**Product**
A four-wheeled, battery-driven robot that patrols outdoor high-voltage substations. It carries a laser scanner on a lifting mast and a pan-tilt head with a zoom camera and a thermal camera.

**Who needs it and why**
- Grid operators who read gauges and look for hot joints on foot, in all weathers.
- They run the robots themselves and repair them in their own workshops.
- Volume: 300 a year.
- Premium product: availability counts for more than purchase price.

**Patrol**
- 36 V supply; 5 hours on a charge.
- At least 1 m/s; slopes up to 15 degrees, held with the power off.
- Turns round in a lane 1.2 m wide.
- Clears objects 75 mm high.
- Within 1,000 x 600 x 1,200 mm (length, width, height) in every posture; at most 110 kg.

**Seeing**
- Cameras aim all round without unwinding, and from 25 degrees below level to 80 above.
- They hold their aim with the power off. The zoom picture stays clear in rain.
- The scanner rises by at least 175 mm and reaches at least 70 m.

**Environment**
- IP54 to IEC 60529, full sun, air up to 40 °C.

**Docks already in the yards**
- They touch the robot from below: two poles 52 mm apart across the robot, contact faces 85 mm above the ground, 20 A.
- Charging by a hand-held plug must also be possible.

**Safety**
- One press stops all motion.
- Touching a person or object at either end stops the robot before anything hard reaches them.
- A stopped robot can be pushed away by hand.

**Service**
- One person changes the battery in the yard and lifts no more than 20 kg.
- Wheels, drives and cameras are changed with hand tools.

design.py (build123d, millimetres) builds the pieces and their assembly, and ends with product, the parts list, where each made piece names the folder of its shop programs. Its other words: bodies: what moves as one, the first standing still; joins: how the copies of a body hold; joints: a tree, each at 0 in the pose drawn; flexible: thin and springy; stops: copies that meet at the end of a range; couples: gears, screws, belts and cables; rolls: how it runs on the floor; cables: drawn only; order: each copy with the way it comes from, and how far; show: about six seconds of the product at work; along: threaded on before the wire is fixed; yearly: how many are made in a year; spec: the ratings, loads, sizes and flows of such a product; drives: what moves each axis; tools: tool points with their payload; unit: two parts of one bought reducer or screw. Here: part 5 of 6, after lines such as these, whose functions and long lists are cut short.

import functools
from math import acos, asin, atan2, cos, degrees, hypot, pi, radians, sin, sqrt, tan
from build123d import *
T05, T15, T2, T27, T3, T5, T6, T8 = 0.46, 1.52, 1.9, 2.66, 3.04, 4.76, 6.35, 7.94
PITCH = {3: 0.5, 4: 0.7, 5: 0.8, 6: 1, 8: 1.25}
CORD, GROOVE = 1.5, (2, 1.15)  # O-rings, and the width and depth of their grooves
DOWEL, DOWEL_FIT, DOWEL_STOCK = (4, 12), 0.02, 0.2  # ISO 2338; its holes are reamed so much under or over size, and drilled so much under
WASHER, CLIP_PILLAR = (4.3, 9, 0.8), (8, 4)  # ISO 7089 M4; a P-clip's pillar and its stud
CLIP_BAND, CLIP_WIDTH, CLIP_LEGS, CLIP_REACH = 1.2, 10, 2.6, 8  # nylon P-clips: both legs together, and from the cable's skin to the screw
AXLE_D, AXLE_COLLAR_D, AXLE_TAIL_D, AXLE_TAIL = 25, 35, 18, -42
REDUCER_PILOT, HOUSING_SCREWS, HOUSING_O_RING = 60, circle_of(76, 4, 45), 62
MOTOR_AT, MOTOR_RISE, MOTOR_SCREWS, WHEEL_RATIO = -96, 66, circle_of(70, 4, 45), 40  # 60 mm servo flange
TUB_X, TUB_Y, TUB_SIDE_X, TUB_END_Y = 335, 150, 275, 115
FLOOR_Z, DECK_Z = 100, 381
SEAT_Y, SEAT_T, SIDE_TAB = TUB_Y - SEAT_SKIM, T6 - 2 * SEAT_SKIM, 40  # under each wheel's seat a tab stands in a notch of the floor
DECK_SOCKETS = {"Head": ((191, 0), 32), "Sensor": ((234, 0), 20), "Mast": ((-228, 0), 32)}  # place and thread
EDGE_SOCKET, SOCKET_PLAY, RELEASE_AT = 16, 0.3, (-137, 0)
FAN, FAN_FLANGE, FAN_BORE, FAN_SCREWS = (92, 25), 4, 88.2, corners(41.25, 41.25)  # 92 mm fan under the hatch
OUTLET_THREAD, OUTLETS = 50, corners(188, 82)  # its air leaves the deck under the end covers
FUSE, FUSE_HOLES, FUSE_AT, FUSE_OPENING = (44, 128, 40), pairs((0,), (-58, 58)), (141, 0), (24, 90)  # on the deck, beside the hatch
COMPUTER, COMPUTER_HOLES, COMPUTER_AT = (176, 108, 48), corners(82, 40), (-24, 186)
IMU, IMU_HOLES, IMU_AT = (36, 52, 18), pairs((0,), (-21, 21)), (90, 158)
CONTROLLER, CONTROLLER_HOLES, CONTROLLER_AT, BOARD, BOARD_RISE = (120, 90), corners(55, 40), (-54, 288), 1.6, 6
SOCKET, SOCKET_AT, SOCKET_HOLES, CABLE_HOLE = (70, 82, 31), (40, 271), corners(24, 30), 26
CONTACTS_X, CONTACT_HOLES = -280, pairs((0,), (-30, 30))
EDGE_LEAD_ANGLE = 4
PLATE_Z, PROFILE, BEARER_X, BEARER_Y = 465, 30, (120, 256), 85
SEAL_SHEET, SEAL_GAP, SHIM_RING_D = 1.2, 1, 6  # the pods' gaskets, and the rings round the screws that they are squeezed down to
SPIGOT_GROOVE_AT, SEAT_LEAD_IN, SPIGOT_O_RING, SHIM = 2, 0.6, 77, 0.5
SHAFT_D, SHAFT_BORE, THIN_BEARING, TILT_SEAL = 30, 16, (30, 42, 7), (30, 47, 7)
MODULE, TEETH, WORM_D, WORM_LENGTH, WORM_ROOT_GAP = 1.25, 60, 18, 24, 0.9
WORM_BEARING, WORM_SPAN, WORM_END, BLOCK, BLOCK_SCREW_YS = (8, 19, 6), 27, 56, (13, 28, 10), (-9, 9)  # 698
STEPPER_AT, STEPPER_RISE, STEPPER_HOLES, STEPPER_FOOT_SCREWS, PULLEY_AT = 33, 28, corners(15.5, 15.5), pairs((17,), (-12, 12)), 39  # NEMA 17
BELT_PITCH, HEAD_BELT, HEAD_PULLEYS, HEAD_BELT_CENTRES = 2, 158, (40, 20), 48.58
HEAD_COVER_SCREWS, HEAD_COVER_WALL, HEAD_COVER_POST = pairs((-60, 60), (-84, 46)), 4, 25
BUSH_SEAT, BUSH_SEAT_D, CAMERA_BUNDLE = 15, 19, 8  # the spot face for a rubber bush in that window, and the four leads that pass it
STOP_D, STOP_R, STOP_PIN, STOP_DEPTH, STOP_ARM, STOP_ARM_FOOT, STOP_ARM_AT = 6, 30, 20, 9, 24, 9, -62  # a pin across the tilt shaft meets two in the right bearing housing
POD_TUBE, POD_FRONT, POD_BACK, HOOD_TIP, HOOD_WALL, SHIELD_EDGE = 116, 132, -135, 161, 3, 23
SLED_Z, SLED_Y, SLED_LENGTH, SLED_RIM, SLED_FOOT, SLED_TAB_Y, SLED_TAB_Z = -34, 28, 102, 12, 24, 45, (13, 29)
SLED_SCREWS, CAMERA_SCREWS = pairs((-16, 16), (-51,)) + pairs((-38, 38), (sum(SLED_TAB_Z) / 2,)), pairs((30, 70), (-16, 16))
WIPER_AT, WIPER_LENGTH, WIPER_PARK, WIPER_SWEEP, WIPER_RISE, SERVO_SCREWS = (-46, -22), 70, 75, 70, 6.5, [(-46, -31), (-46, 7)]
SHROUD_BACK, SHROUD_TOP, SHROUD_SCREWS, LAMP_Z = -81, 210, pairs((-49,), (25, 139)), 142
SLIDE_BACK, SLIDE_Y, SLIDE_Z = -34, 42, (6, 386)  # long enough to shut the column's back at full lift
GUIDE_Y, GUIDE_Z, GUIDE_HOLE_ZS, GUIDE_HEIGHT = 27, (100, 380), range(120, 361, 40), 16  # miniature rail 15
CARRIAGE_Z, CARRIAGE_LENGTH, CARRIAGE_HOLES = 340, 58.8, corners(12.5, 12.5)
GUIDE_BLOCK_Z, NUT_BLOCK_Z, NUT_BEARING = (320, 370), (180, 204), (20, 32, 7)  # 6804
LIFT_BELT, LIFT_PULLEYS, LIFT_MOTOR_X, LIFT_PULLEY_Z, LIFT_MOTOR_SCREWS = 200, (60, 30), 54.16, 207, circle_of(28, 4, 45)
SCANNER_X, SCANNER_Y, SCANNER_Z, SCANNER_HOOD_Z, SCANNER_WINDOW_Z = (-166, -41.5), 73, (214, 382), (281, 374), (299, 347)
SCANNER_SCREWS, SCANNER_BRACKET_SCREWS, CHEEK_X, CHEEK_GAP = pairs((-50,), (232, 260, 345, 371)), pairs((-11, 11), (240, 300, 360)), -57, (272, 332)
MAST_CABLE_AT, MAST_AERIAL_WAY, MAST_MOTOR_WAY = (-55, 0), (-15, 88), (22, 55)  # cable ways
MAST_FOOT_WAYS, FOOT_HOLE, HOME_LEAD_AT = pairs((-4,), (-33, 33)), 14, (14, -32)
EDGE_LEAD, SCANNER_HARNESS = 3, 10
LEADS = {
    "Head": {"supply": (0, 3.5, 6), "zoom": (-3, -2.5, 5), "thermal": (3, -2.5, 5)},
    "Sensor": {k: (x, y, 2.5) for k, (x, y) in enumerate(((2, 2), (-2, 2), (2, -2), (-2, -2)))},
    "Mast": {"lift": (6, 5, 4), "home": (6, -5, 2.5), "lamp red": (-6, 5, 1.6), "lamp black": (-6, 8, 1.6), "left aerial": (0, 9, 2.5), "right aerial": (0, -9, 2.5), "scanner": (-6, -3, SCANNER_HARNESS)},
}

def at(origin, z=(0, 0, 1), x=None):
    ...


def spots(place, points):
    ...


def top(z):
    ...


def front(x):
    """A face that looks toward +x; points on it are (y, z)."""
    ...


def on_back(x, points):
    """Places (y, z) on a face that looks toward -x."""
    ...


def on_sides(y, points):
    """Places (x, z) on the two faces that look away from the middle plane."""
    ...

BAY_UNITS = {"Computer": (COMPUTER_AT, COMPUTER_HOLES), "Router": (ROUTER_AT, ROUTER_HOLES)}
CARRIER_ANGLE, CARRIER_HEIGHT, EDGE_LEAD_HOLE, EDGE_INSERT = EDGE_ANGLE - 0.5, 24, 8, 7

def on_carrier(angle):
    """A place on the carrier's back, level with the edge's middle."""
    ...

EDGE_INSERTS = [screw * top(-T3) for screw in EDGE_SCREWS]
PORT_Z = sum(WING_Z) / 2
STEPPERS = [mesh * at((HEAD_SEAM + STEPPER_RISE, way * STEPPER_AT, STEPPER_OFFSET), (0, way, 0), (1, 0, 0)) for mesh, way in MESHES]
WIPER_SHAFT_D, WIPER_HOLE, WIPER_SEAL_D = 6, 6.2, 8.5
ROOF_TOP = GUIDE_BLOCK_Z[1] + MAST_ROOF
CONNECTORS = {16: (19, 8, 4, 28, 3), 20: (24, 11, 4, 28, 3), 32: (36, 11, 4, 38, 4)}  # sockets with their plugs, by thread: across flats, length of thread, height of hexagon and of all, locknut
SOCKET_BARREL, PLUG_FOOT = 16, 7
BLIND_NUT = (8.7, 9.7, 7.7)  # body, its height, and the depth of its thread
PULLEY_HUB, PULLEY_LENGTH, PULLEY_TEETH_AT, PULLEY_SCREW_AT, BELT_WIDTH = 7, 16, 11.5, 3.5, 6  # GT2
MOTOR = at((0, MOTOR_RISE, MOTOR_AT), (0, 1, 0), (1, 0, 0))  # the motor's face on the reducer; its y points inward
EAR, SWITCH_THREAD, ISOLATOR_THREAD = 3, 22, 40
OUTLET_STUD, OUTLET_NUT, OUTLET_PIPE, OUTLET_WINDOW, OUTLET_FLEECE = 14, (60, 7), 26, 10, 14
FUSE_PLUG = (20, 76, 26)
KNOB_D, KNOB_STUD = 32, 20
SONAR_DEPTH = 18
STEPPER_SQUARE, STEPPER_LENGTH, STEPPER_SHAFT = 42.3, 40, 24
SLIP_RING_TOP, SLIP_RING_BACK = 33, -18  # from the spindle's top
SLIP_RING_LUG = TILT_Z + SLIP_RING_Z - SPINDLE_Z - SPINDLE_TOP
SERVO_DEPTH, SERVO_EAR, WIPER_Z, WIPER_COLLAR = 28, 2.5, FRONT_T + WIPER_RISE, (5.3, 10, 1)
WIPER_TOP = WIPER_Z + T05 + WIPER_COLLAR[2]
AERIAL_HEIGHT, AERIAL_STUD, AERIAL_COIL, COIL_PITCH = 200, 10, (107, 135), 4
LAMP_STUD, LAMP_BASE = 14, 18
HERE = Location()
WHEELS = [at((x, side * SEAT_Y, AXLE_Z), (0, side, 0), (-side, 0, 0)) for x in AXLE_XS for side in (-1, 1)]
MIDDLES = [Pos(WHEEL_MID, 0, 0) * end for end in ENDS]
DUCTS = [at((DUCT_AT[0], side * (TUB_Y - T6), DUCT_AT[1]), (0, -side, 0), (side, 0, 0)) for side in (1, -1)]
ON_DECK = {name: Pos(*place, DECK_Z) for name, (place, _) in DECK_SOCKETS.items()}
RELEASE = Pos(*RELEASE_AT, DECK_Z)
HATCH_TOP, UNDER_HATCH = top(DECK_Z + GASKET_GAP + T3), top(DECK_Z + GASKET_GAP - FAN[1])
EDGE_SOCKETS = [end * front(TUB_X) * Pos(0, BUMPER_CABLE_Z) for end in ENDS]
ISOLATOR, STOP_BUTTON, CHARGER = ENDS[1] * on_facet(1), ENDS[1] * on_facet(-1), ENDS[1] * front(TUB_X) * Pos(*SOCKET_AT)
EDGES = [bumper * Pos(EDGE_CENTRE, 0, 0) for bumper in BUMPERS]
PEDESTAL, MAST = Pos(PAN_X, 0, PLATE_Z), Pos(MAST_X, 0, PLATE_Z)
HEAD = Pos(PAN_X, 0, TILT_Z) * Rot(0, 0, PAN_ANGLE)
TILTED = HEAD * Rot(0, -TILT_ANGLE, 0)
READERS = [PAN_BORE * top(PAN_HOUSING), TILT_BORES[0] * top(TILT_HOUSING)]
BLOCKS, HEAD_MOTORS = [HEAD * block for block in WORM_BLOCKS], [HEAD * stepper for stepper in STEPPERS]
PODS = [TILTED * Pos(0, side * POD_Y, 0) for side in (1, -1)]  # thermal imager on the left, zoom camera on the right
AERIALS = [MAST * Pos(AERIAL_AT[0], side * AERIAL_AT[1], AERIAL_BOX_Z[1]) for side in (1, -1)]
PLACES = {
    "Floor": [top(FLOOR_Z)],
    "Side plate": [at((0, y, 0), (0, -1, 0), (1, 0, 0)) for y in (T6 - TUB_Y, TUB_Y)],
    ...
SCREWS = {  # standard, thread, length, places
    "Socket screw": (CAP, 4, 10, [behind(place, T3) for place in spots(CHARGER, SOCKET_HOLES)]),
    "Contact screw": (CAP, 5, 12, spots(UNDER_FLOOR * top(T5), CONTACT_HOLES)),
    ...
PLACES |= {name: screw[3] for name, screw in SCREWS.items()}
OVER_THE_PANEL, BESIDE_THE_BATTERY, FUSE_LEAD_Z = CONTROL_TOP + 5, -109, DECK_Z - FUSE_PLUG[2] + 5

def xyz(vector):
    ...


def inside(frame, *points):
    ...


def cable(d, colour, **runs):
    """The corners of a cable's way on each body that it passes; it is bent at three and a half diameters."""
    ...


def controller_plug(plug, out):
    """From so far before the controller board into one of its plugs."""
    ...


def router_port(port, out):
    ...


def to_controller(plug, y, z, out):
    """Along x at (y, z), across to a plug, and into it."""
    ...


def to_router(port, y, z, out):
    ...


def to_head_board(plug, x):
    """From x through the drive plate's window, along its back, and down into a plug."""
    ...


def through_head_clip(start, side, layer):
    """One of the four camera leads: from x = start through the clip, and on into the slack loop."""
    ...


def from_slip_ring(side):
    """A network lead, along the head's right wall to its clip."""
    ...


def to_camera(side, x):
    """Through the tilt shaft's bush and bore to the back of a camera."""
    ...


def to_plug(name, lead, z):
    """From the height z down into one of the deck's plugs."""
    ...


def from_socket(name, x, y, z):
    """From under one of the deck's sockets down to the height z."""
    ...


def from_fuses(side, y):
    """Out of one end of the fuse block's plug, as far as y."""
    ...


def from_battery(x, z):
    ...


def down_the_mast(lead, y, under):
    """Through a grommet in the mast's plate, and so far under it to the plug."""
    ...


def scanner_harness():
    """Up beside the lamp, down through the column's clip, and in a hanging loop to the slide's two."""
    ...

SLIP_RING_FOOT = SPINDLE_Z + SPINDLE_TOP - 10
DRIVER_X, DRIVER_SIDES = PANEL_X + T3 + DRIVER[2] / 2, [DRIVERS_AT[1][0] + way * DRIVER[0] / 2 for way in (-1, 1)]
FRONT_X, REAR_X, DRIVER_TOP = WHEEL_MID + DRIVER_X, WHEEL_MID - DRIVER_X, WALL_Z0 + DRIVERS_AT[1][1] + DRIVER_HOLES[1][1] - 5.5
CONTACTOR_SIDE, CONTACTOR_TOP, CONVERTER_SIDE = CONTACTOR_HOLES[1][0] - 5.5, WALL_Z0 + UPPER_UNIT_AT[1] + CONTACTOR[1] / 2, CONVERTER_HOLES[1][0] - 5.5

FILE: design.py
# Supply: the battery gives 36 V behind its own protection board and 60 A fuse, on 10 mm2 leads (d 7); then come the isolator and the fuse block, which is reached under the lid.
#   The fuse block's four leads end in one plug, which is drawn through the hatch before the deck is lifted.
#   Drive rail, 36 V: each side has a 30 A fuse, a 6 mm2 lead (d 5), a pole of the contactor and 2 x 4 mm2 (d 10) to its two drivers; it draws 12 A at rated torque, and 26 A for seconds at peak.
#   Control rail, 24 V, 10 A: its own 10 A fuse, converter, 2 x 1.5 mm2 (d 7), controller board; there computer, router, scanner, head, mast, drivers, brakes, fan and stop loop each have a resettable fuse, loaded to 0.6 of its rating at most.
#   Motion rail, 24 V, 3 A: from the control rail through a relay on the controller board, to the lift's bridge and, on a pole of its own, to the bridges of pan and tilt and the wiper.
#   Head rail, 12 V, 3 A: the head board's converter, for both cameras.
# Wheel motors: each driver feeds its motor, 24 V brake and encoder by one hybrid cable with 1.5 mm2 phases (d 9).
#   One bus (d 6) runs from the controller board through all four drivers: CAN, their logic supply, enable, both limit inputs, the brakes' supply and their release. A driver that misses the controller's heartbeat for 50 ms stops its wheel.
#   The brakes give 0.7 N m x 40 = 28 N m a wheel: they hold 15 degrees with 10, and a stop from full speed down that slope leaves all wheels on the ground.
# Stop loop: the button's first contact and the release switch lie in series with the coils of the contactor and the relay and with the drivers' enable inputs, so that either cuts all eight drives; worms and lead screw lock themselves.
#   Brake rail, 24 V, 1.2 A: its only feed is the button's second contact, so the springs close all four brakes without any program, also while the release switch is on.
# Safety edges: the front one feeds the drivers' forward limit inputs and the rear one the backward ones, so that a pressed edge stops the robot and leaves it free to back away.
#   Each stands 27 mm proud of all metal, and ends in a plug on its wall. From 0.3 m/s a stop takes 21 of them: 5 to switch, 3 of delay, and 13 at 3.5 m/s2, which is 14 N m a wheel.
#   Nothing looks low or down, so the robot keeps to surveyed lanes; it runs at 0.3 m/s within a metre of what scanner or ultrasonic sensors see, and wherever work is going on.
# Release switch, under the lid: it opens the stop loop and the four brakes, and the robot can be pushed. A flat battery keeps a reserve for that, or is fed through the charging socket.
# Lift: bridge on the controller board, held by its resistors to 0.9 A (200 N) going up and to 0.32 A going down, which with the slide's weight is 126 N at most on a finger under scanner or cap.
#   Its encoder is in the same cable; it goes back up if that stalls. Home switch, lamp and scanner share the mast's plug.
# Pan and tilt: four bridges on the head board, 1.5 A a phase; ring encoders on its two serial inputs.
# The slip ring passes both 24 V rails, RS-485 and a network line for each camera, and each line has its port on the router. Ultrasonic sensors and inertial unit go to the controller board.
# Charging: the socket and the floor contacts go by 2 x 2.5 mm2 (d 9) to the battery's 25 A fuse and protection board, which keeps them dead until a charger answers.
#   That board tells the controller over CAN its charge, current and temperature, and that a charger is there.
# Heat: the fan (24 V, 3 W; a switch and a plug on the controller board, with lead to lay the hatch aside) runs while the battery is over 30 C. It draws 25 m3/h, 8 W/K, from the shade under the lid and blows it on the battery;
#   the air leaves past computer, drivers and converter by four outlets and the covers' vents. With 88 W in the tub's air, and 65 W of the drives and 100 W of sun in its 0.9 m2 of walls, the inside is 13 K over the air, and on the dock 5 K.
# Leads of more than one core, and the plugs at their ends, are drawn as one round cable
CABLES = [
    cable(7, "red", base=[*from_battery(-12, 316), *inside(ISOLATOR, (8, -18.3, -38))]),
    cable(7, "red", base=[*inside(ISOLATOR, (20, 0, -30), (47, 0, -30)), (-235, -125, 355), (100, -125, 355), *reversed(from_fuses(-1, 125))]),
    cable(7, "black", base=[*from_battery(12, 316), (85, BESIDE_THE_BATTERY, 316), (135, -123, 316), (294, -123, 316), (294, -CONTACTOR_SIDE, 312)]),
    *[cable(5, "red", base=[(FUSE_AT[0] + FUSE_PLUG[0] / 2, y, FUSE_LEAD_Z), (FRONT_X, y, FUSE_LEAD_Z), (FRONT_X, y, CONTACTOR_TOP)]) for y in (-22, 22)],
    *[cable(10, "black", base=[(FRONT_X, side * CONTACTOR_SIDE, 285), (FRONT_X, side * 68, 285), (FRONT_X, side * 68, DRIVER_TOP)]) for side in (1, -1)],
    *[cable(10, "black", base=[(x, side * y, z) for x, y, z in ((REAR_X, DRIVER_SIDES[1], 160), (REAR_X, 134, 160), (REAR_X, 134, 312), (FRONT_X, 134, 312), (FRONT_X, 134, 160), (FRONT_X, DRIVER_SIDES[1], 160))]) for side in (1, -1)],
    *[cable(9, "orange", base=inside(middle, (180, side * 92.5, 300), (180, side * 92.5, 275), (189, side * 128, 225), (DRIVER_X, side * 128, 215), (DRIVER_X, side * DRIVER_SIDES[1], 215))) for middle in MIDDLES for side in (1, -1)],
    cable(6, "violet", base=[(283, 86, DRIVER_TOP), (283, 86, 275), (283, 124, 346), *to_controller("drivers", 124, 346, 32)]),
    *[cable(6, "violet", base=[(x, -DRIVER_SIDES[0], 200), (x, DRIVER_SIDES[0], 200)]) for x in (FRONT_X, REAR_X)],
    cable(6, "violet", base=[(283, -86, DRIVER_TOP), (283, -86, 262), (283, -124, 309), (-231, -124, 309), (-231, -86, 262), (-231, -86, DRIVER_TOP)]),
    cable(3.5, "red", base=[*from_fuses(1, 132), (FUSE_AT[0], 132, 324), (-228, 132, 324), (-228, CONVERTER_SIDE, 324)]),
    cable(3.5, "black", base=[(266, CONTACTOR_SIDE, 312), (266, 138, 324), (-234, 138, 324), (-234, CONVERTER_SIDE, 324)]),
    cable(7, "black", base=[(REAR_X, CONVERTER_SIDE, 312), (REAR_X, 124, 312), *to_controller("supply", 124, 312, 42)]),
    cable(9, "black", base=[*from_battery(-12, 336), (-240, BESIDE_THE_BATTERY, 336), (-285, -SOCKET_AT[0], SOCKET_AT[1] + 5), (-TUB_X, -SOCKET_AT[0], SOCKET_AT[1] + 5)]),
    cable(9, "black", base=[(CONTACTS_X, 0, FLOOR_Z), (CONTACTS_X, 0, 140), (-298, -SOCKET_AT[0], 205), (-298, -SOCKET_AT[0], SOCKET_AT[1] - 5), (-TUB_X, -SOCKET_AT[0], SOCKET_AT[1] - 5)]),
    cable(4, "violet", base=[*from_battery(12, 336), *to_controller("battery", BESIDE_THE_BATTERY, 336, 48)]),
    cable(3, "grey", base=[(292, 15, CONTACTOR_TOP), (292, 15, OVER_THE_PANEL), *to_controller("coil", 15, OVER_THE_PANEL, 40)]),
    cable(4, "grey", base=[*inside(STOP_BUTTON, (19, 0, -40), (44, 0, -40)), (-245, 139, 352), *to_controller("stop", 139, 352, 22)]),
    cable(4, "grey", base=[*inside(RELEASE, (-19, 0, -41), (-57, 0, -41)), (-194, 133, 333), *to_controller("release", 133, 333, 28)]),
    *[cable(EDGE_LEAD, "black", base=[*inside(edge * on_carrier(EDGE_LEAD_ANGLE), (0, 0, -T3), (0, 0, 12)), *inside(socket * top(CONNECTORS[EDGE_SOCKET][3]), (0, 0, 11), (0, 0, 0))]) for edge, socket in zip(EDGES, EDGE_SOCKETS)],
    *[cable(EDGE_LEAD, "black", base=[*inside(socket, (0, 0, -CONNECTORS[EDGE_SOCKET][1]), (0, 0, -21)), *lane, *to_controller(plug, *lane[-1][1:], 22)])
      for socket, plug, lane in zip(EDGE_SOCKETS, ("front edge", "rear edge"), ([(314, -18, OVER_THE_PANEL)], [(-314, 0, 359), (-240, 124, 359)]))],
    *[cable(1.6, colour, base=inside(Pos(0, y), *inside(UNDER_HATCH, (FAN[0] / 2, 0, 1.5)), *to_controller("fan", 0, UNDER_HATCH.position.Z + 1.5, 43))) for colour, y in (("red", -1), ("black", 1))],
    cable(4, "grey", base=[*inside(PLACES["Computer"][0], (-23.5, COMPUTER[1] / 2, 40)), *controller_plug("computer", 32)]),
    cable(3, "grey", base=[*inside(PLACES["Inertial unit"][0], (0, 0, IMU[2]), (0, 0, 32), (0, 86, 32), (-90, 86, 32)), *controller_plug("inertial", 24)]),
    cable(3, "black", base=[*reversed(router_port((-30, -20), 12)), *controller_plug("router", 32)]),
    cable(4, "blue", base=[*inside(PLACES["Computer"][0], (COMPUTER_HOLES[-1][0] - 5.5, 20, 42), (100, 20, 42)), *router_port((15, -20), 14)]),

    # Head, ultrasonic sensors and mast end in plugs on the deck, and their sockets have leads of their own
    *[cable(LEADS["Head"][lead][2], colour, base=to_plug("Head", lead, SLIP_RING_FOOT)) for lead, colour in (("supply", "black"), ("zoom", "blue"), ("thermal", "blue"))],
    cable(6, "black", base=[*from_socket("Head", 0, 7, OVER_THE_PANEL), *to_controller("head", 7, OVER_THE_PANEL, 32)]),
    *[cable(5, "blue", base=[*from_socket("Head", 0, y, OVER_THE_PANEL), *to_router(port, y, OVER_THE_PANEL, out)]) for y, port, out in ((0, (-30, 5), 21), (-6, (-15, 20), 19))],
    *[cable(2.5, "grey", base=[*inside(port, (0, 0, -SONAR_DEPTH), (0, 0, -SONAR_DEPTH - reach)), *inside(PEDESTAL, (14 + 1.5 * x, 1.5 * y, PORT_Z), (14 + 1.5 * x, 1.5 * y, 1.5 * x - 22)), *to_plug("Sensor", k, 428 + 1.5 * x)])
      for (k, (x, y, _)), port, reach in zip(LEADS["Sensor"].items(), PLACES["Ultrasonic sensor"], (20, 24, 20, 24))],
    cable(5, "grey", base=[*from_socket("Sensor", 0, 0, OVER_THE_PANEL), (205, -13, OVER_THE_PANEL), *to_controller("sonar", -13, OVER_THE_PANEL, 28)]),
    cable(8, "black", base=[*from_socket("Mast", 0, 6, 342), (-228, 125, 342), *to_controller("mast", 125, 342, 42)]),
    *[cable(d, colour, base=[*from_socket("Mast", x, -6, z), (-228 + x, y, z), *to_router(port, y, z, out)])
      for d, colour, x, y, z, port, out in ((5, "blue", -4, -134, 345, (0, 20), 19), (2.5, "black", 2, -127, 345, (30, 20), 13), (2.5, "black", 6, -123, 345, (30, 5), 25))],
    cable(4, "black", base=[*inside(MAST, (LIFT_MOTOR_X - 8, *MAST_MOTOR_WAY), (MAST_FOOT_WAYS[0][0], *MAST_MOTOR_WAY)), *down_the_mast("lift", 31, 28)]),
    cable(2.5, "grey", base=[*inside(MAST, (4, HOME_LEAD_AT[1], ROOF_TOP + 9), (*HOME_LEAD_AT, ROOF_TOP + 9), (*HOME_LEAD_AT, 50)), *down_the_mast("home", -31, 28)]),
    *[cable(1.6, colour, base=[*inside(MAST, (SHROUD_BACK + LAMP_STUD, LEADS["Mast"][f"lamp {colour}"][1], LAMP_Z)), *to_plug("Mast", f"lamp {colour}", PLATE_Z + LAMP_Z)]) for colour in ("red", "black")],
    *[cable(2.5, "black", base=[*inside(aerial, (0, 0, -AERIAL_STUD), (0, 0, -30)), *inside(MAST, (MAST_AERIAL_WAY[0] - 1, side * 72, MAST_AERIAL_WAY[1]), (MAST_AERIAL_WAY[0], side * 38, MAST_AERIAL_WAY[1]), (MAST_AERIAL_WAY[0], side * 38, 45)),
                                *down_the_mast(lead, side * 35.5, 22)]) for aerial, side, lead in zip(AERIALS, (1, -1), ("left aerial", "right aerial"))],
    # The scanner's high-flex network and supply leads lie in one braided sleeve. Between the clips it hangs in a loop 82 mm wide, eight times their diameter in radius, which rises by half the lift's stroke
    scanner_harness(),

    cable(5, "black", head=[*inside(HEAD, (0, -11, -40), (0, -46, -40), (-25, -46, -18), (-48, -46, -3)), *to_head_board("supply", -48)]),

    cable(3, "red", head=[*inside(HEAD, (-54, -23, STEPPERS[0].position.Z + STEPPER_SQUARE / 2)), *to_head_board("pan motor", -54)]),
    cable(3, "red", head=[*inside(HEAD, (-48, STEPPERS[1].position.Y - STEPPER_SQUARE / 2, 5), (-48, -33, 5)), *to_head_board("tilt motor", -48)]),
    cable(2.5, "grey", head=[*inside(READERS[0], (28, -13, 2.5), (28, -44, 2.5)), *inside(HEAD, (56, -44, -40), (56, -44, 40), (30, -44, 62), (-30, -44, 62)), *to_head_board("pan encoder", -46)]),
    cable(2.5, "grey", head=[*inside(READERS[1], (28, 13, 2.5), (28, 58, 2.5)), *inside(HEAD, (28, -49, 58), (0, -49, 62), (-34, -49, 62)), *to_head_board("tilt encoder", -48)]),
    # The camera leads are held by the clip and by the shaft's bush, which stand 51 to 62 mm apart through the tilt's range, with 85 mm of lead between them
    *[cable(3, "black", head=[*reversed(to_head_board(plug, x)), *through_head_clip(x, -side, 1)], pods=to_camera(side, -2)) for plug, side, x in (("thermal", 1, -60), ("zoom", -1, -55))],
    *[cable(3, "blue", head=from_slip_ring(-side), pods=to_camera(side, 2)) for side in (1, -1)],
    cable(2, "red", pods=inside(PODS[1], (30, -25, -2), (30, WIPER_AT[0], -2), (POD_TUBE + SEAL_GAP - SERVO_DEPTH, WIPER_AT[0], -2))),
]

# ---------------------------------------------------------------- What the pieces are

SHEET, BAR, SECTION, CASTING = "aluminium 5052-H32", "aluminium 6061-T6", "aluminium 6063-T6", "aluminium A356"
BLACK, BLUE, WHITE, BRIGHT = "black paint", "#3f74b8 paint", "#e4e5e0 paint", "aluminium"
MADE = {
    (SHEET, BLACK): ["Floor", "Side plate", "Front wall", "Rear wall", "Wall rib", "Front bulkhead", "Rear bulkhead", "Battery cradle", "Top frame", "Deck", "Hatch", "Cover rail", "End bracket", "Front bumper plate", "Rear bumper plate", "Bumper gusset", "Edge carrier",
                     "Mast shroud", "Left aerial box", "Right aerial box", "Belt case lid"],
    (SHEET, BLUE): ["End cover", "Lid"],
    (SHEET, WHITE): ["Pedestal base", "Pedestal left side", "Pedestal right side", "Pedestal front", "Pedestal roof", "Wing", "Pedestal cover", "Sun shield"],
    (SHEET, BRIGHT): ["Power panel", "Control panel", "Stepper bracket", "Camera sled", "Scanner bracket"],
    (BAR, BRIGHT): ["Axle housing", "Hub cap", "Pedestal plate", "Mast plate", "Drive plate", "Worm block", "Guide block", "Nut block"],
    (BAR, BLACK): ["Pan bearing housing", "Tilt bearing housing", "Pod hub", "Thermal bezel", "Slide", "Mast cap", "Belt case"],
    (BAR, WHITE): ["Thermal front", "Camera front", "Pod back"],
    (SECTION, BRIGHT): ["Post", "Bearer"],
    (SECTION, WHITE): ["Pod tube"],
    (SECTION, BLACK): ["Mast column"],
    (CASTING, BRIGHT): ["Rim"],
    (CASTING, WHITE): ["Neck", "Head housing", "Head cover"],
    ("alloy steel 42CrMo4", "zinc steel"): ["Axle"],
    ("steel C45", "zinc steel"): ["Hub"],
    ("alloy steel 42CrMo4", "steel"): ["Worm"],
    ("stainless steel 303", "stainless steel"): ["Pan spindle", "Tilt shaft"],
    ("stainless steel 304", "stainless steel"): ["Block shim"],
    ("stainless spring steel 301", "black paint"): ["Wiper arm"],
    ("foam", "black rubber"): ["Deck gasket", "Hatch gasket", "Belt case gasket", "Case lid gasket"],  # closed-cell EPDM
    ("foam", "#c8c9c4 rubber"): ["Head gasket"],
    ("rubber EPDM", "#c8c9c4 rubber"): ["Pod gasket"],
    ("rubber EPDM", "black rubber"): ["Mast roof"],
    ("rubber EPDM", "#4a4b50 rubber"): ["Front bumper pad", "Rear bumper pad"],
    ("FR4", "green plastic"): ["Controller board", "Head board"],
}
FINE = dict.fromkeys((12, 16, 20, 22, 25, 30, 32, 40, 50), 1.5)


def threads(places, d, depth, male=False):
    """Threads that run down from each place."""
    return [{"male": male, "d": d, "pitch": (PITCH | FINE)[d], "from": xyz(place.position), "to": xyz((place * top(-depth)).position)} for place in places]


def bought(name, material, finish, grams, *tapping):
    return {"bought": name, "material": material, "finish": finish, "grams": grams} | ({"threads": sum(tapping, [])} if tapping else {})


def standoff(d, length, stud, grams):
    return bought(f"brass pillar M{d} x {length} with a stud of {stud}", "brass", "brass", grams, threads([HERE], d, stud, True), threads([top(length)], d, min(length - 1, 10)))


def pulley(teeth, bore, hub, grams):
    return bought(f"timing pulley GT2, {teeth} teeth, 6 mm belt, bore {bore}", "aluminium 6061", BRIGHT, grams, threads([front(hub / 2) * Pos(0, PULLEY_SCREW_AT)], 4, (hub - bore) / 2))


def locknut(d, grams):
    return bought(f"brass locknut M{d} x 1.5", "brass", "nickel", grams, threads([top(CONNECTORS[d][4])], d, CONNECTORS[d][4]))


def connector(name, d, kind, *grams):
    """A socket in the deck or a wall, its nut and its plug; the O-rings of socket and plug are not drawn"""
    unit, ring = f"keyed round connector M{d} x 1.5, IP67, {kind}", threads([top(SOCKET_BARREL)], d, SOCKET_BARREL - PLUG_FOOT)
    return {f"{name} socket": bought(f"panel socket of a {unit}", "brass", "nickel", grams[0], threads([HERE], d, CONNECTORS[d][1], True), [thread | {"male": True} for thread in ring]),
            f"{name} socket nut": locknut(d, grams[1]), f"{name} plug": bought(f"cable plug of a {unit}", "pa6", "black plastic", grams[2], ring)}


def p_clip(d, grams):
    return bought(f"nylon P-clip {d} mm, {CLIP_WIDTH} wide, M4, black", "pa6", "black plastic", grams) | {"flexible": True}


def belt(length):
    return bought(f"timing belt round-tooth 2 mm, 6 wide, endless, {length} long, {length // BELT_PITCH} teeth", "rubber", "black rubber", 1.4) | {"flexible": True}


REDUCER = "right-angle planetary reducer 40:1, frame 64, hollow output 18, 60 N m"
SERVO = "servo motor 60 mm, 36 V 200 W, 3000 rpm, 0.64 N m, with encoder and a 24 V brake of 0.7 N m"
STOP = "mushroom stop button M22, latching, 2 NC, 24 V 3 A inductive, IP65"
RELEASE_SWITCH = "selector switch M22, two positions, latching, 1 NC and 1 NO, 24 V 6 A, IP65"
MAIN_SWITCH = "battery isolator switch 48 V 100 A, M40 panel mount"
DOCK = "charging contact block with gasket, 2 poles, 48 V 20 A"
FUSE_BOX = "three-way fuse box 58 V with gasket, side cover and keyed 60 A plug, IP67, fuses 30 A, 30 A and 10 A"
AXIAL_FAN = "axial fan 92 x 92 x 25, 24 V, 87 m3/h"
INLET_FILTER = "air inlet filter 92 with guard, gasket, washable mat and clip-on cover, IP54"
HOODED_VENT = "hooded enclosure vent M50 x 1.5 with fleece and O-ring, IP55"
STEPPER = "hybrid stepper motor, 42 square x 40, 1.5 A, 0.42 N m"
THIN = "thin section bearing 30 x 42 x 7, radial, 2.9 kN"
SLIP_RING = "capsule slip ring, 18 ways, 24 V 5 A and Ethernet"
WIPER_SERVO = "sealed wiper servo 24 V, 0.2 N m"
LEAD_SCREW = "lead screw Tr12 x 3 with driven bronze nut"
GEAR_MOTOR = "planetary gear motor 45 mm, 24 V 40 W, 1000 rpm, 0.25 N m, encoder, with shaft seal, IP65"
GUIDE = "stainless profile rail and carriage miniature 15, long, 280 long, 6.37 kN, with end seals"
SCANNER = "outdoor laser scanner 190 degrees, 80 m, 24 V 22 W"
BEACON = "LED signal beacon 24 V 1 W, M22 panel mount"
WHIP = "whip aerial 2.4 GHz, M12 x 1.5 panel mount"
BOUGHT = {
    **{name: {"bought": f"{standard} M{d}x{length}", "finish": "stainless steel"} for name, (standard, d, length, _) in SCREWS.items()},
    **{name: {"bought": f"CLINCH M{d}"} for name, d in (("Bumper nut", 6), ("Handle nut", 5), ("Knob nut", 6), ("Bulkhead nut", 4), ("Panel nut", 4), ("Control panel nut", 4), ("Cover nut", 4), ("Pedestal nut", 4), ("Wing clinch nut", 4), ("Stepper nut", 4))},
    **{f"{name} dowel": {"bought": f"ISO2338 {DOWEL[0]}x{DOWEL[1]}", "finish": "stainless steel"} for name in ("Pedestal", "Neck", "Spindle", "Housing", "Block")},
    "Tilt stop pin": {"bought": f"ISO2338 {STOP_D}x{STOP_PIN}"},
    "Tilt shaft pin": {"bought": f"ISO2338 {STOP_D}x{STOP_ARM}"},
    "Neck washer": {"bought": "ISO7089 M6", "finish": "stainless steel"},
    "Clip washer": {"bought": "ISO7089 M4", "finish": "stainless steel"},
    **{name: {"bought": "ISO10511 M4", "finish": "stainless steel"} for name in ("Fan nut", "Clip nut")},
    **{f"{name} bearing {ring} ring": {"bought": f"BEARING {number}"} for name, number in (("Axle", 6205), ("Worm", 698), ("Nut", 6804)) for ring in ("outer", "inner")},
    "Head bearing outer ring": bought(THIN, "bearing steel", "ground steel", 15),
    "Head bearing inner ring": bought(THIN, "bearing steel", "ground steel", 10),
    **connector("Edge", EDGE_SOCKET, "two poles 24 V", 14, 3, 9),
    **connector("Head", DECK_SOCKETS["Head"][1], "five poles 24 V 5 A and two network lines", 45, 11, 35),
    **connector("Sensor", DECK_SOCKETS["Sensor"][1], "six poles 5 V", 18, 5, 12),
    **connector("Mast", DECK_SOCKETS["Mast"][1], "ten poles 24 V 5 A, a network line and two coaxial lines", 45, 11, 35),
    "Fan frame": bought(AXIAL_FAN, "pbt, glass-filled", "black plastic", 49.9),
    "Fan rotor": bought(AXIAL_FAN, "pbt, glass-filled, on a steel ring magnet", "dark grey plastic", 34.4),
    "Filter base": bought(INLET_FILTER, "abs", "black plastic", 14),
    "Filter mat": bought(INLET_FILTER, "foam", "grey rubber", 2),
    "Filter cover": bought(INLET_FILTER, "abs", "black plastic", 10),
    "Air outlet": bought(HOODED_VENT, "pa6", "black plastic", 27, threads([HERE], OUTLET_THREAD, OUTLET_STUD, True)),
    "Air outlet fleece": bought(HOODED_VENT, "felt", "grey rubber", 0.5),
    "Air outlet nut": bought("nylon locknut M50 x 1.5", "pa6", "black plastic", 9, threads([top(OUTLET_NUT[1])], OUTLET_THREAD, OUTLET_NUT[1])),
    "Hatch nut": bought("self-clinching blind nut M4", "stainless steel 303", "stainless steel", 2, threads([top(BLIND_NUT[2])], 4, BLIND_NUT[2] + 1.4)),
    "Deck spacer": bought("aluminium round spacer M5 x 2, plain, outside 8", "aluminium", BRIGHT, 0.2),
    "Hatch spacer": bought("aluminium round spacer M4 x 2, plain, outside 8", "aluminium", BRIGHT, 0.2),
    "Pod spacer": bought("shim ring 4 x 6 x 1", "stainless steel 304", "stainless steel", 0.1),
    "Belt case spacer": bought("shim ring 4 x 6 x 1", "stainless steel 304", "stainless steel", 0.1),
    "Case lid spacer": bought("shim ring 3 x 6 x 1", "stainless steel 304", "stainless steel", 0.2),
    "Tilt shim": bought("shim ring DIN 988, 30 x 42 x 0.5", "steel", "steel", 2.7),  # picked from a set to suit the measured housing, so that the tilt bearings have no end play
    "Axle housing O-ring": {"bought": f"ORING {HOUSING_O_RING}x{CORD}"},
    "Head O-ring": {"bought": f"ORING {SPIGOT_O_RING}x{CORD}"},
    "Wiper O-ring": {"bought": f"ORING {WIPER_SHAFT_D - 0.2}x{CORD}"},
    "Aerial bush": bought("rubber cable bush 8.5 x 5 x 6", "rubber", "black rubber", 0.3),
    "Lead clip": p_clip(SCANNER_HARNESS, 0.85),
    "Head lead clip": p_clip(CAMERA_BUNDLE, 0.75),
    "Clip pillar": standoff(4, *CLIP_PILLAR, 2.6),
    "Tilt shaft bush": bought("flanged rubber cable bush 14 x 10 x 8", "rubber", "black rubber", 1.3),
    "Shroud trim": bought("rubber edge trim for 2 mm sheet, 73 long", "rubber", "black rubber", 1),
    "Harness clip": bought("self-adhesive cable tie mount 19 x 19", "pa6", "black plastic", 1),
    "Cable duct": bought("self-adhesive slotted wiring duct 60 x 25 with cover, 260 long", "pvc", "grey plastic", 70),
    "Edge trim": bought("rubber edge trim for 3 mm sheet, 170 long", "rubber", "black rubber", 6),
    "Mast grommet": bought("rubber grommet for a 10 mm hole, 10 x 6, 5 mm panel", "rubber", "black rubber", 0.7),
    "Foot grommet": bought("rubber grommet for a 14 mm hole, 14 x 10, 8 mm panel", "rubber", "black rubber", 1.4),
    "Slip ring grommet": bought("rubber grommet for an 8.5 mm hole, 8.5 x 4.8, 5 mm panel", "rubber", "black rubber", 0.5),
    "Isolator": bought(MAIN_SWITCH, "pa6", "black plastic", 150, threads([HERE], ISOLATOR_THREAD, 45, True)),
    "Isolator nut": bought(MAIN_SWITCH, "pa6", "black plastic", 4, threads([top(5)], ISOLATOR_THREAD, 5)),
    "Stop button body": bought(STOP, "pa6", "black plastic", 14, threads([HERE], SWITCH_THREAD, 13, True)),
    "Stop button head": bought(STOP, "pa6", "red plastic", 14),
    "Stop button nut": bought(STOP, "pa6", "grey plastic", 4, threads([top(6)], SWITCH_THREAD, 6)),
    "Stop button contacts": bought(STOP, "pa6", "grey plastic", 28),
    "Release switch": bought(RELEASE_SWITCH, "pa6", "black plastic", 18, threads([HERE], SWITCH_THREAD, 13, True)),
    "Release switch nut": bought(RELEASE_SWITCH, "pa6", "grey plastic", 4, threads([top(6)], SWITCH_THREAD, 6)),
    "Release switch contacts": bought(RELEASE_SWITCH, "pa6", "grey plastic", 28),
    "Charging socket": bought("charging socket 48 V 20 A with gasket and spring flap, IP65", "pa6", "black plastic", 130, threads([at((*p, 0), (0, 0, -1)) for p in SOCKET_HOLES], 4, 9)),
    "Contact block": bought(DOCK, "pa6", "black plastic", 90, threads(spots(HERE, CONTACT_HOLES), 5, 9)),
    "Contact plate": bought(DOCK, "copper", "copper", 28),
    "Reducer case": bought(REDUCER, "aluminium and steel", BRIGHT, 1250, threads(spots(top(-SEAT_T), HOUSING_SCREWS), 6, 12), threads(spots(MOTOR, MOTOR_SCREWS), 5, 12)),
    "Reducer output": bought(REDUCER, "steel", "steel", 380),
    "Reducer input": bought(REDUCER, "steel", "steel", 90),
    "Wheel motor": bought(SERVO, "aluminium and steel", BLACK, 1200),
    "Wheel rotor": bought(SERVO, "steel", "steel", 220),
    "Axle spacer": bought("bearing spacer ring 25 x 32 x 5, ground", "steel", "steel", 12),
    "Pan spacer": bought("bearing spacer ring 30 x 34 x 12, ground", "steel", "steel", 18),  # matched to the housing's shoulder, so that the nut clamps the inner rings and not the balls
    "Axle seal": bought("rotary shaft seal 35 x 52 x 7, type A, nbr", "rubber", "black rubber", 18),
    "Pan seal": bought("rotary shaft seal 35 x 52 x 7, type A, nbr", "rubber", "black rubber", 18),
    "Tilt seal": bought("rotary shaft seal 30 x 47 x 7, type A, nbr", "rubber", "black rubber", 16),
    "Axle nut": bought("self-locking slotted nut KM5, M25x1.5", "steel", "steel", 28, threads([top(7)], AXLE_D, 7)),
    "Spindle nut": bought("self-locking slotted nut KM6, M30x1.5", "steel", "steel", 40, threads([top(7)], SHAFT_D, 7)),
    "Reducer key": bought("parallel key DIN6885 A 6 x 6 x 25, steel C45", "steel C45", "bright steel", 6.7),
    "Hub key": bought("parallel key DIN6885 A 8 x 7 x 16, steel C45", "steel C45", "bright steel", 6.3),
    "Head key": bought("parallel key DIN6885 A 6 x 6 x 14, steel C45", "steel C45", "bright steel", 3.6),
    "Hub washer": bought("shaft end washer 8.4 x 32 x 5", "steel C45", "zinc steel", 29),
    "Tyre": bought("tubeless pneumatic tyre 320 x 75, block tread, 90 kg", "rubber", "#1b1b1d rubber", 1150),
    "Tyre valve": bought("snap-in tyre valve for an 8.3 mm hole", "rubber", "black rubber", 4),
    "Wheel driver": bought("servo driver 24 to 48 V, 20 A peak, CAN with heartbeat, 24 V logic supply, brake output on a supply of its own, and inputs for enable, two limit switches and brake release", "aluminium", BLACK, 280),
    "Converter": bought("isolated DC converter 36 V to 24 V, 240 W", "aluminium", BRIGHT, 480),
    "Contactor": bought("two-pole DC contactor 48 V 2 x 50 A, 24 V coil, with return terminal", "pa6", "black plastic", 260),
    "Fuse block": bought(FUSE_BOX, "pa6", "black plastic", 140),
    "Fuse block plug": bought(FUSE_BOX, "pa6", "black plastic", 50),
    "Battery": bought("lithium iron phosphate battery 36 V 50 Ah, with protection board, thermistors, charge gauge on CAN, 60 A main fuse and 25 A charging fuse", "cells in a sheet case", "dark grey paint", 16000),
    "Battery pad": bought("self-adhesive foam block 30 x 50, 150 long", "foam", "black rubber", 25),
    "Computer": bought("fanless computer 24 V 25 W", "aluminium", "dark grey paint", 1100),
    "Router": bought("wireless router with network switch 24 V 6 W", "steel", "grey paint", 300),
    "Inertial unit": bought("inertial measuring unit 5 V 0.5 W", "aluminium", "orange paint", 55),
    "Controller standoff": standoff(3, BOARD_RISE, 6, 1.4),
    "Head board standoff": standoff(3, BOARD_RISE, 6, 1.4),
    "Slip ring standoff": bought("round brass pillar 5 x 56, slotted, with an M3 stud of 6", "brass", "brass", 10, threads([HERE], 3, 6, True)),
    "Head cover standoff": standoff(4, HEAD_COVER_POST, 8, 9),
    "Lid spacer": bought("self-adhesive rubber spacer 6.6 x 18 x 7", "rubber", "black rubber", 2),
    "Handle": bought("bow handle, 96 centres, for M5 screws from the front", "aluminium", "polished aluminium", 50),
    "Star knob": bought("star knob 32, M6x20 stud, DIN 6336", "pa6, glass-filled", "black plastic", 16, threads([HERE], 6, KNOB_STUD, True)),
    "Safety edge": bought("self-adhesive rubber safety edge 26 x 500 with end caps, normally closed, 24 V", "rubber", "#2c2d30 rubber", 220, threads(EDGE_INSERTS, 4, EDGE_INSERT)),
    "Ultrasonic sensor": bought("ultrasonic sensor 18 mm with a flange, 5 V", "pa6", "silver plastic", 12),
    "Encoder ring": bought("absolute magnetic ring encoder 30 x 46, 17 bit, 3.3 V", "steel", "dark grey steel", 40),
    "Encoder reader": bought("read head for a magnetic ring, 3.3 V", "pa6", "black plastic", 4),
    "Slip ring rotor": bought(SLIP_RING, "pa6", "black plastic", 10),
    "Slip ring case": bought(SLIP_RING, "aluminium", BRIGHT, 35, threads(on_back(SLIP_RING_BACK, [(0, SLIP_RING_LUG)]), 3, 8)),
    "Worm wheel": bought(f"throated worm wheel, module {MODULE}, {TEETH} teeth, for a one-start right-hand worm of {WORM_D}, bore {SHAFT_D} with keyway", "phosphor bronze", "bronze", 435),  # its teeth are packed with gear grease
    "Worm pulley": pulley(HEAD_PULLEYS[0], WORM_BEARING[0], 18, 15),
    "Stepper pulley": pulley(HEAD_PULLEYS[1], 5, 16, 6),
    "Nut pulley": pulley(LIFT_PULLEYS[0], NUT_BEARING[0], 30, 28),
    "Lift motor pulley": pulley(LIFT_PULLEYS[1], 8, 16, 9),
    "Head belt": belt(HEAD_BELT),
    "Lift belt": belt(LIFT_BELT),
    "Stepper": bought(STEPPER, "laminated steel", BLACK, 276, threads(spots(HERE, STEPPER_HOLES), 3, 4.5)),
    "Stepper shaft": bought(STEPPER, "stainless steel 303", "ground steel", 6),
    "Thermal camera": bought("thermal camera core 640 x 480, 25 mm lens, 12 V 4 W", "aluminium", BLACK, 330, threads([at((*p, SLED_Z), (0, 0, -1)) for p in CAMERA_SCREWS], 3, 5.5)),
    "Zoom camera": bought("zoom camera block 1080p, 30 x, 12 V 5 W", "aluminium", "dark grey paint", 340, threads([at((*p, SLED_Z), (0, 0, -1)) for p in CAMERA_SCREWS], 3, 5.5)),
    "Thermal window": bought("infrared window 44 x 3, germanium, hard coated", "germanium glass", "#aab4cc chrome", 24),
    "Camera window": bought("toughened glass window 77 x 4", "glass", "clear", 46),
    "Wiper servo": bought(WIPER_SERVO, "pa6", "black plastic", 22),
    "Wiper shaft": bought(WIPER_SERVO, "stainless steel 303", "stainless steel", 5, threads([top(WIPER_TOP - 0.2)], 3, 7.8)),
    "Wiper blade": bought("rubber wiper blade, 44 long", "rubber", "black rubber", 0.7),
    "Wiper collar": {"bought": "ISO7089 M5"},
    "Wiper washer": {"bought": "ISO7089 M3"},
    "Tie mount": bought("cable tie mount, M4 insert", "pa6", "black plastic", 3, threads([HERE], 4, 7)),
    "Lead nut": bought(LEAD_SCREW, "phosphor bronze", "bronze", 80),
    "Lead screw": bought(LEAD_SCREW, "stainless steel 304", "stainless steel", 290, threads([top(SLIDE_Z[1])], 6, 16)),
    "Snap ring": bought("snap ring SW20 for a 20 mm shaft", "spring steel", "black steel", 1.2) | {"flexible": True},
    "Lift motor": bought(GEAR_MOTOR, "steel", BLACK, 780, threads(spots(HERE, LIFT_MOTOR_SCREWS), 3, 6)),
    "Lift motor shaft": bought(GEAR_MOTOR, "steel C45", "steel", 16),
    "Guide rail": bought(GUIDE, "stainless steel 420", "ground steel", 297),
    "Carriage": bought(GUIDE, "stainless steel 420", "ground steel", 92, threads(spots(top(GUIDE_HEIGHT), CARRIAGE_HOLES), 3, 4)),
    "Top stop": bought("steel rest button 8 x 8 with M4 stud", "steel C45", "zinc steel", 3.7, threads([HERE], 4, 6, True)),
    "Bottom stop": bought("rubber stop 10 x 14 with M4 stud", "rubber", "black rubber", 2.5, threads([HERE], 4, 8, True)),
    "Home switch": bought("inductive proximity switch 24 V, open collector, 4 mm on all metals", "pa6", "yellow plastic", 10),
    "Scanner housing": bought(SCANNER, "aluminium", "#d8d9d6 paint", 3100, threads(on_sides(SCANNER_Y, SCANNER_SCREWS), 5, 9)),
    "Scanner hood": bought(SCANNER, "pc", "black plastic", 250),
    "Scanner window": bought(SCANNER, "pc", "#26364a plastic", 350),
    "Lamp base": bought(BEACON, "pa6", "black plastic", 30, threads([HERE], SWITCH_THREAD, LAMP_STUD, True)),
    "Lamp dome": bought(BEACON, "pc", "#cfdde2 plastic", 12),
    "Lamp nut": bought(BEACON, "pa6", "black plastic", 2, threads([top(4)], SWITCH_THREAD, 4)),
    "Aerial": bought(WHIP, "stainless steel 304", "stainless steel", 45, threads([HERE], 12, AERIAL_STUD, True)),
    "Aerial nut": bought(WHIP, "brass", "nickel", 2, threads([top(2.5)], 12, 2.5)),
}

# ---------------------------------------------------------------- What moves as one, what is joined, and the order of assembly


def copies(*names, part=0, of=1):
    """The copies of these pieces; with `of`, those that belong to one of so many like units."""
    return [f"{name}-{k + 1}" for name in names for k in range(len(PLACES[name])) if k * of // len(PLACES[name]) == part]


def numbered(name, *numbers):
    return [f"{name}-{number}" for number in numbers]


def toward(frame, *way):
    return xyz((frame * Pos(*way)).position - frame.position)


def joined(how, first, *seconds):
    """Each copy of the first piece with that one of the others to which it belongs."""
    these, those = copies(first), copies(*seconds)
    return [[copy, those[k * len(those) // len(these)], how] for k, copy in enumerate(these)]


def hinge(name, on, frame, way=1, **more):
    return {"name": name, "type": "hinge", "on": on, "moves": more.pop("moves", name), "at": xyz(frame.position), "axis": toward(frame, 0, 0, way), **more}


def put(names, way=(0, 0, 1), travel=80):
    return {"put": names, "from": list(way), "travel": travel}


def sideways(names, rise):
    """In from the right between mast and pedestal, and down."""
    return {"put": names, "path": [[0, 0, rise], [0, -400, 0]]}


def fit(names, way=(0, 0, 1), travel=None):
    """Steps in which copies come along an axis of their own; those that come the same way go together."""
    steps = {}
    for copy in names:
        name, number = copy.rsplit("-", 1)
        step = put([], toward(PLACES[name][int(number) - 1], *way), travel or (SCREWS[name][2] + 2 if name in SCREWS else 40))
        steps.setdefault(tuple(step["from"]), step)["put"].append(copy)
    return list(steps.values())


def group(name, first, *steps):
    return {"group": name, "steps": [{"put": first}, *steps]}


def bearing(name, number):
    return [f"{name} bearing {ring} ring-{number}" for ring in ("outer", "inner")]


BELOW, FORWARD, BACKWARD = (0, 0, -1), (1, 0, 0), (-1, 0, 0)
HEAD_REAR, HEAD_SIDES, POD_AHEAD = toward(HEAD, *BACKWARD), [toward(HEAD, 0, side, 0) for side in (1, -1)], toward(TILTED, *FORWARD)


def drive_steps(k):
    def own(*names):
        return copies(*names, part=k, of=4)

    out, into = toward(WHEELS[k], 0, 0, 1), toward(WHEELS[k], *BELOW)
    return [
        group(f"drive {k + 1}", own("Reducer case", "Reducer output", "Reducer input"), put(own("Wheel motor", "Wheel rotor")), *fit(own("Motor screw"), travel=130)),
        {"put": [f"@drive {k + 1}"], "path": [toward(WHEELS[k], 0, 0, -30), [25 if k > 1 else -25, 0, 0], [0, 0, 280]]},
        group(f"axle {k + 1}", own("Axle housing"), put(bearing("Axle", 2 * k + 2), out), put(own("Axle spacer"), into), put(bearing("Axle", 2 * k + 1), into), put(own("Axle seal"), out), put(own("Axle"), out, 100),
              put(own("Axle nut"), into), put(own("Axle housing O-ring"), into), *fit(own("Reducer key", "Hub key"))),
        put([f"@axle {k + 1}"], out), *fit(own("Housing screw")),
    ]


def wheel_steps(k):
    def own(*names):
        return copies(*names, part=k, of=4)

    out = toward(WHEELS[k], 0, 0, 1)
    return [put(own("Hub"), out), put(own("Hub washer"), out), *fit(own("Hub screw")), group(f"wheel {k + 1}", own("Rim"), *fit(own("Tyre valve")), put(own("Tyre"), out, 100)), put([f"@wheel {k + 1}"], out, 100),
            *fit(own("Wheel bolt"), travel=36), put(own("Hub cap"), out)]


def plugged(name, way):
    """Under a top plate from the tub's end, and down onto its socket."""
    return {"put": copies(f"{name} plug"), "path": [[0, 0, 30], [200 * way, 0, 0]]}


def worm_drive_steps(k):
    def own(*names):
        return copies(*names, part=k, of=2)

    blocks = (2 * k + 1, 2 * k + 2)
    return [
        *[group(f"worm block {n}", numbered("Worm block", n), *fit(bearing("Worm", n), BELOW), *fit(numbered("Block dowel", n))) for n in blocks],
        group(f"worm {k + 1}", own("Worm"), *[put([f"@worm block {n}"], toward(BLOCKS[n - 1], 0, 0, 1)) for n in blocks], *fit(own("Worm pulley")), *fit(numbered("Head pulley screw", k + 1), travel=12)),
        group(f"stepper {k + 1}", own("Stepper bracket"), *fit(own("Stepper nut"), travel=6), *fit(own("Stepper", "Stepper shaft"), BELOW), *fit(own("Stepper screw")), *fit(own("Stepper pulley")), *fit(numbered("Head pulley screw", k + 3), travel=12)),
    ]


def pod_steps(k, cap, camera_name, *glazing):
    """Windows are bedded in silicone, and so are the hub's flange and its keyway; that sealant is not drawn"""
    def own(*names):
        return copies(*names, part=k, of=2)

    return [
        group(f"pod {k + 1}", own("Pod tube"), *fit(own("Sun shield"), travel=80), *fit(own("Pod hub"), BELOW), *fit(own("Pod hub screw"))),
        group(f"camera {k + 1}", own("Camera sled"), *fit(copies(camera_name)), *fit(own("Camera screw"))),
        group(f"pod front {k + 1}", copies(cap), *glazing, put([f"@camera {k + 1}"], toward(TILTED, *BACKWARD)), *fit(own("Sled screw"))),
    ]


HEAD_CLIP_PARTS = ["Clip pillar-3", "Head lead clip-1", "Clip washer-4", "Clip screw-3"]

ORDER = [
    {"put": copies("Floor")}, *[put(copies(name), travel=280) for name in ("Side plate", "Front wall", "Rear wall", "Wall rib", "Battery cradle")],
    group("front bulkhead", copies("Front bulkhead"), *fit(copies("Bulkhead nut"), travel=6)), put(["@front bulkhead"], travel=280), put(copies("Rear bulkhead"), travel=280),
    put(copies("Top frame")), *fit(copies("Bumper nut")), *fit(copies("Edge socket")), *fit(copies("Edge socket nut")),
    *fit(copies("Isolator"), travel=60), *fit(copies("Isolator nut"), travel=50),
    *fit(copies("Stop button body", "Stop button head")), *fit(copies("Stop button nut")), *fit(copies("Stop button contacts"), BELOW),
    *fit(copies("Charging socket")), {"put": copies("Socket screw"), "path": [[45, 0, 0], [0, 0, 150]]}, put(copies("Contact block", "Contact plate"), BELOW), *fit(copies("Contact screw")),
    *[{"put": [duct], "path": [toward(place, 0, 0, 30), [0, 0, 100]]} for duct, place in zip(copies("Cable duct"), DUCTS)],
    *[step for k in range(4) for step in drive_steps(k)],
    *[{"put": [clip], "path": [toward(place, 0, 0, -30 if k < 2 else -8), [0, 0, 100]]} for k, (clip, place) in enumerate(zip(copies("Harness clip"), PLACES["Harness clip"]))],
    *[group(f"panel {k + 1}", copies("Power panel", part=k, of=2), *fit(copies("Panel nut", part=k, of=2), travel=6), *fit(copies("Wheel driver", part=k, of=2) + more), *fit(copies("Driver screw", part=k, of=2) + screws))
      for k, (more, screws) in enumerate((copies(unit), copies(f"{unit} screw")) for unit in ("Contactor", "Converter"))],
    put(["@panel 1"], travel=280), put(["@panel 2"], travel=280), *fit(copies("Panel screw")),
    group("control panel", copies("Control panel"), *fit(copies("Control panel nut"), travel=6), put(copies("Edge trim")), *fit(copies(*BAY_UNITS, "Inertial unit", "Controller standoff")), *fit(copies("Bulkhead screw", "Inertial unit screw")),
          *fit(copies("Controller board")), *fit(copies("Controller screw"))),
    put(["@control panel"], travel=280), *fit(copies("Control panel screw")),
    group("deck", copies("Deck"), put(copies("Hatch nut"), BELOW), put(copies("Air outlet", "Air outlet fleece")), put(copies("Fuse block", "Release switch", *[f"{name} socket" for name in ON_DECK])), *fit(copies("Fuse block screw")),
          put(copies("Air outlet nut", "Release switch nut", *[f"{name} socket nut" for name in ON_DECK]), BELOW), put(copies("Release switch contacts"), BELOW), put(copies("Post")), *fit(copies("Post screw"))),
    put(copies("Deck gasket")), put(copies("Deck spacer")), put(["@deck"]), *fit(copies("Deck screw")), {"put": copies("Fuse block plug"), "path": [[0, 0, -8], [-80, 0, 0], [0, 0, 80]]},
    *[step for k in (0, 1) for step in (group(f"rail {k + 1}", copies("Cover rail", part=k, of=2), *fit(copies("Handle nut", "Knob nut", part=k, of=2), travel=6), *fit(copies("Lid spacer", part=k, of=2))), put([f"@rail {k + 1}"]))],
    *[step for k in (0, 1) for step in (group(f"bracket {k + 1}", copies("End bracket", part=k, of=2), *fit(copies("Cover nut", part=k, of=2), travel=6)), put([f"@bracket {k + 1}"]))],
    *fit(copies("Rail screw", "End bracket screw")), put(copies("Bearer")),

    # The upper bearing is pressed up to the nut's collar first. The lower one goes on by both rings at once, with the nut's top end on the anvil
    group("lead nut", copies("Lead nut"), put(bearing("Nut", 2), BELOW)),
    group("lift nut", copies("Nut block"), put(["@lead nut"]), put(bearing("Nut", 1), BELOW), put(copies("Snap ring"), BELOW), put(copies("Nut pulley")), *fit(numbered("Lift pulley screw", 1), travel=12)),
    group("lift drive", copies("Belt case"), put(copies("Lift motor", "Lift motor shaft"), BELOW), *fit(copies("Lift motor screw"), travel=30), put(copies("Lift motor pulley")), *fit(numbered("Lift pulley screw", 2))),
    group("slide", copies("Slide"), *fit(copies("Guide rail")), *fit(copies("Guide rail screw"), travel=20), *fit(copies("Top stop")), put(copies("Carriage")), put(copies("Guide block"), FORWARD), *fit(copies("Carriage screw"), travel=40),
          put(copies("Mast roof")), put(copies("Bottom stop", "Home switch")), *fit(copies("Home switch screw"))),
    group("shroud", copies("Mast shroud"), put(copies("Shroud trim"), FORWARD), *fit(copies("Lamp base", "Lamp dome")), *fit(copies("Lamp nut"))),
    *[group(f"aerial {k + 1}", copies(box), put(numbered("Aerial", k + 1)), put(numbered("Aerial nut", k + 1), BELOW)) for k, box in enumerate(("Left aerial box", "Right aerial box"))],
    group("mast plate", copies("Mast plate"), put(copies("Foot grommet"))),
    group("mast", copies("Mast column"), put(copies("Mast grommet"), FORWARD), *fit(copies("Aerial bush"), BELOW), *fit(copies("Column clip screw")), *[step for name in ("Lead clip", "Clip washer", "Clip nut") for step in fit(numbered(name, 1))],
          put(copies("Tie mount"), BELOW), *fit(numbered("Mast screw", 1, 2)), put(["@lift nut"], travel=220), *fit(numbered("Mast screw", 3, 4)),
          *fit(copies("Belt case gasket")), *fit(copies("Belt case spacer")), put(["@lift drive"], FORWARD), *fit(copies("Belt case screw")), {"put": copies("Lift belt"), "in_place": "threaded"},
          put(copies("Case lid gasket")), put(copies("Case lid spacer")), put(copies("Belt case lid")), *fit(copies("Case lid screw")), put(["@slide"], travel=400), *fit(numbered("Mast screw", 5, 6, 7)), put(copies("Lead screw"), travel=410),
          put(copies("Mast cap")), *fit(copies("Mast cap screw", "Lead screw bolt"), travel=24), put(copies("Scanner bracket"), BACKWARD), *fit(copies("Scanner bracket screw")),
          *fit(numbered("Clip pillar", 1, 2)), *fit(numbered("Lead clip", 2, 3)), *fit(numbered("Clip washer", 2, 3)), *fit(numbered("Clip screw", 1, 2)),
          put(copies("Scanner housing", "Scanner hood", "Scanner window"), BACKWARD), *fit(copies("Scanner screw")), put(["@shroud"], BACKWARD), *fit(copies("Shroud screw")),
          put(["@aerial 1"], (0, 1, 0)), put(["@aerial 2"], (0, -1, 0)), *fit(copies("Aerial box screw")), put(["@mast plate"], BELOW), *fit(copies("Column screw"))),
    put(["@mast"]), plugged("Mast", -1), put(copies("Pedestal plate")), *fit(copies("Plate screw")), put(copies("Pedestal dowel")),
    *[step for k, side in enumerate(("right", "left")) for step in (group(f"{side} side", copies(f"Pedestal {side} side"), *fit(copies("Pedestal nut", part=k, of=2), travel=6)),
                                                                    group(f"{side} wing", numbered("Wing", 2 - k), *fit(numbered("Wing clinch nut", 2 - k), travel=6)))],
    group("pedestal", copies("Pedestal base"), put(["@left side"], (0, 1, 0)), put(["@right side"], (0, -1, 0)), put(copies("Pedestal roof")), put(["@left wing"], (0, 1, 0)), put(["@right wing"], (0, -1, 0)),
          put(copies("Pedestal front"), FORWARD), put(copies("Neck dowel")), *fit(copies("Ultrasonic sensor"))),
    put(["@pedestal"]), *fit(copies("Pedestal screw"), travel=160), put(copies("Pedestal cover"), BACKWARD), *fit(copies("Pedestal cover screw")),

    # Later the battery is changed the same way, however the head stands
    put(copies("Hatch gasket")), put(copies("Hatch spacer")), sideways(copies("Battery"), 299),
    group("hatch", copies("Hatch"), put(copies("Filter base")), *fit(copies("Fan screw")), put(copies("Fan frame", "Fan rotor"), BELOW),
          *[{"put": [nut], "path": [[0, 0, -8], [x, y, 0]]} for nut, (x, y) in zip(copies("Fan nut"), FAN_SCREWS)], put(copies("Battery pad"), BELOW), put(copies("Filter mat")), put(copies("Filter cover"))),
    sideways(["@hatch"], 80), *fit(copies("Hatch screw")),

    group("tilt shaft", copies("Tilt shaft"), *fit(copies("Tilt shaft pin", "Tilt shaft bush")), put(copies("Tilt shim"), HEAD_SIDES[0]), *fit(numbered("Head key", 2)), put(numbered("Worm wheel", 2), HEAD_SIDES[0]), put(numbered("Encoder ring", 2), HEAD_SIDES[0])),
    group("tilt bearing 1", numbered("Tilt bearing housing", 1), *fit(bearing("Head", 3)), *fit(numbered("Tilt seal", 1), BELOW), *fit(numbered("Encoder reader", 2)), *fit(numbered("Reader screw", 3, 4)), *fit(numbered("Head O-ring", 2))),
    group("tilt bearing 2", numbered("Tilt bearing housing", 2), *fit(bearing("Head", 4)), *fit(numbered("Tilt seal", 2), BELOW), *fit(copies("Tilt stop pin")), *fit(numbered("Head O-ring", 3))),
    group("pan unit", copies("Pan bearing housing"), put(numbered("Head O-ring", 1)), put(bearing("Head", 1), BELOW), put(copies("Pan spacer")), put(bearing("Head", 2)), put(copies("Pan seal"), BELOW), put(copies("Pan spindle"), BELOW), put(numbered("Encoder ring", 1)), put(numbered("Encoder reader", 1)),
          *fit(numbered("Reader screw", 1, 2)), *fit(numbered("Head key", 1)), put(numbered("Worm wheel", 1)), put(copies("Spindle nut")), put(copies("Slip ring rotor", "Slip ring case"))),
    *worm_drive_steps(0), *worm_drive_steps(1),
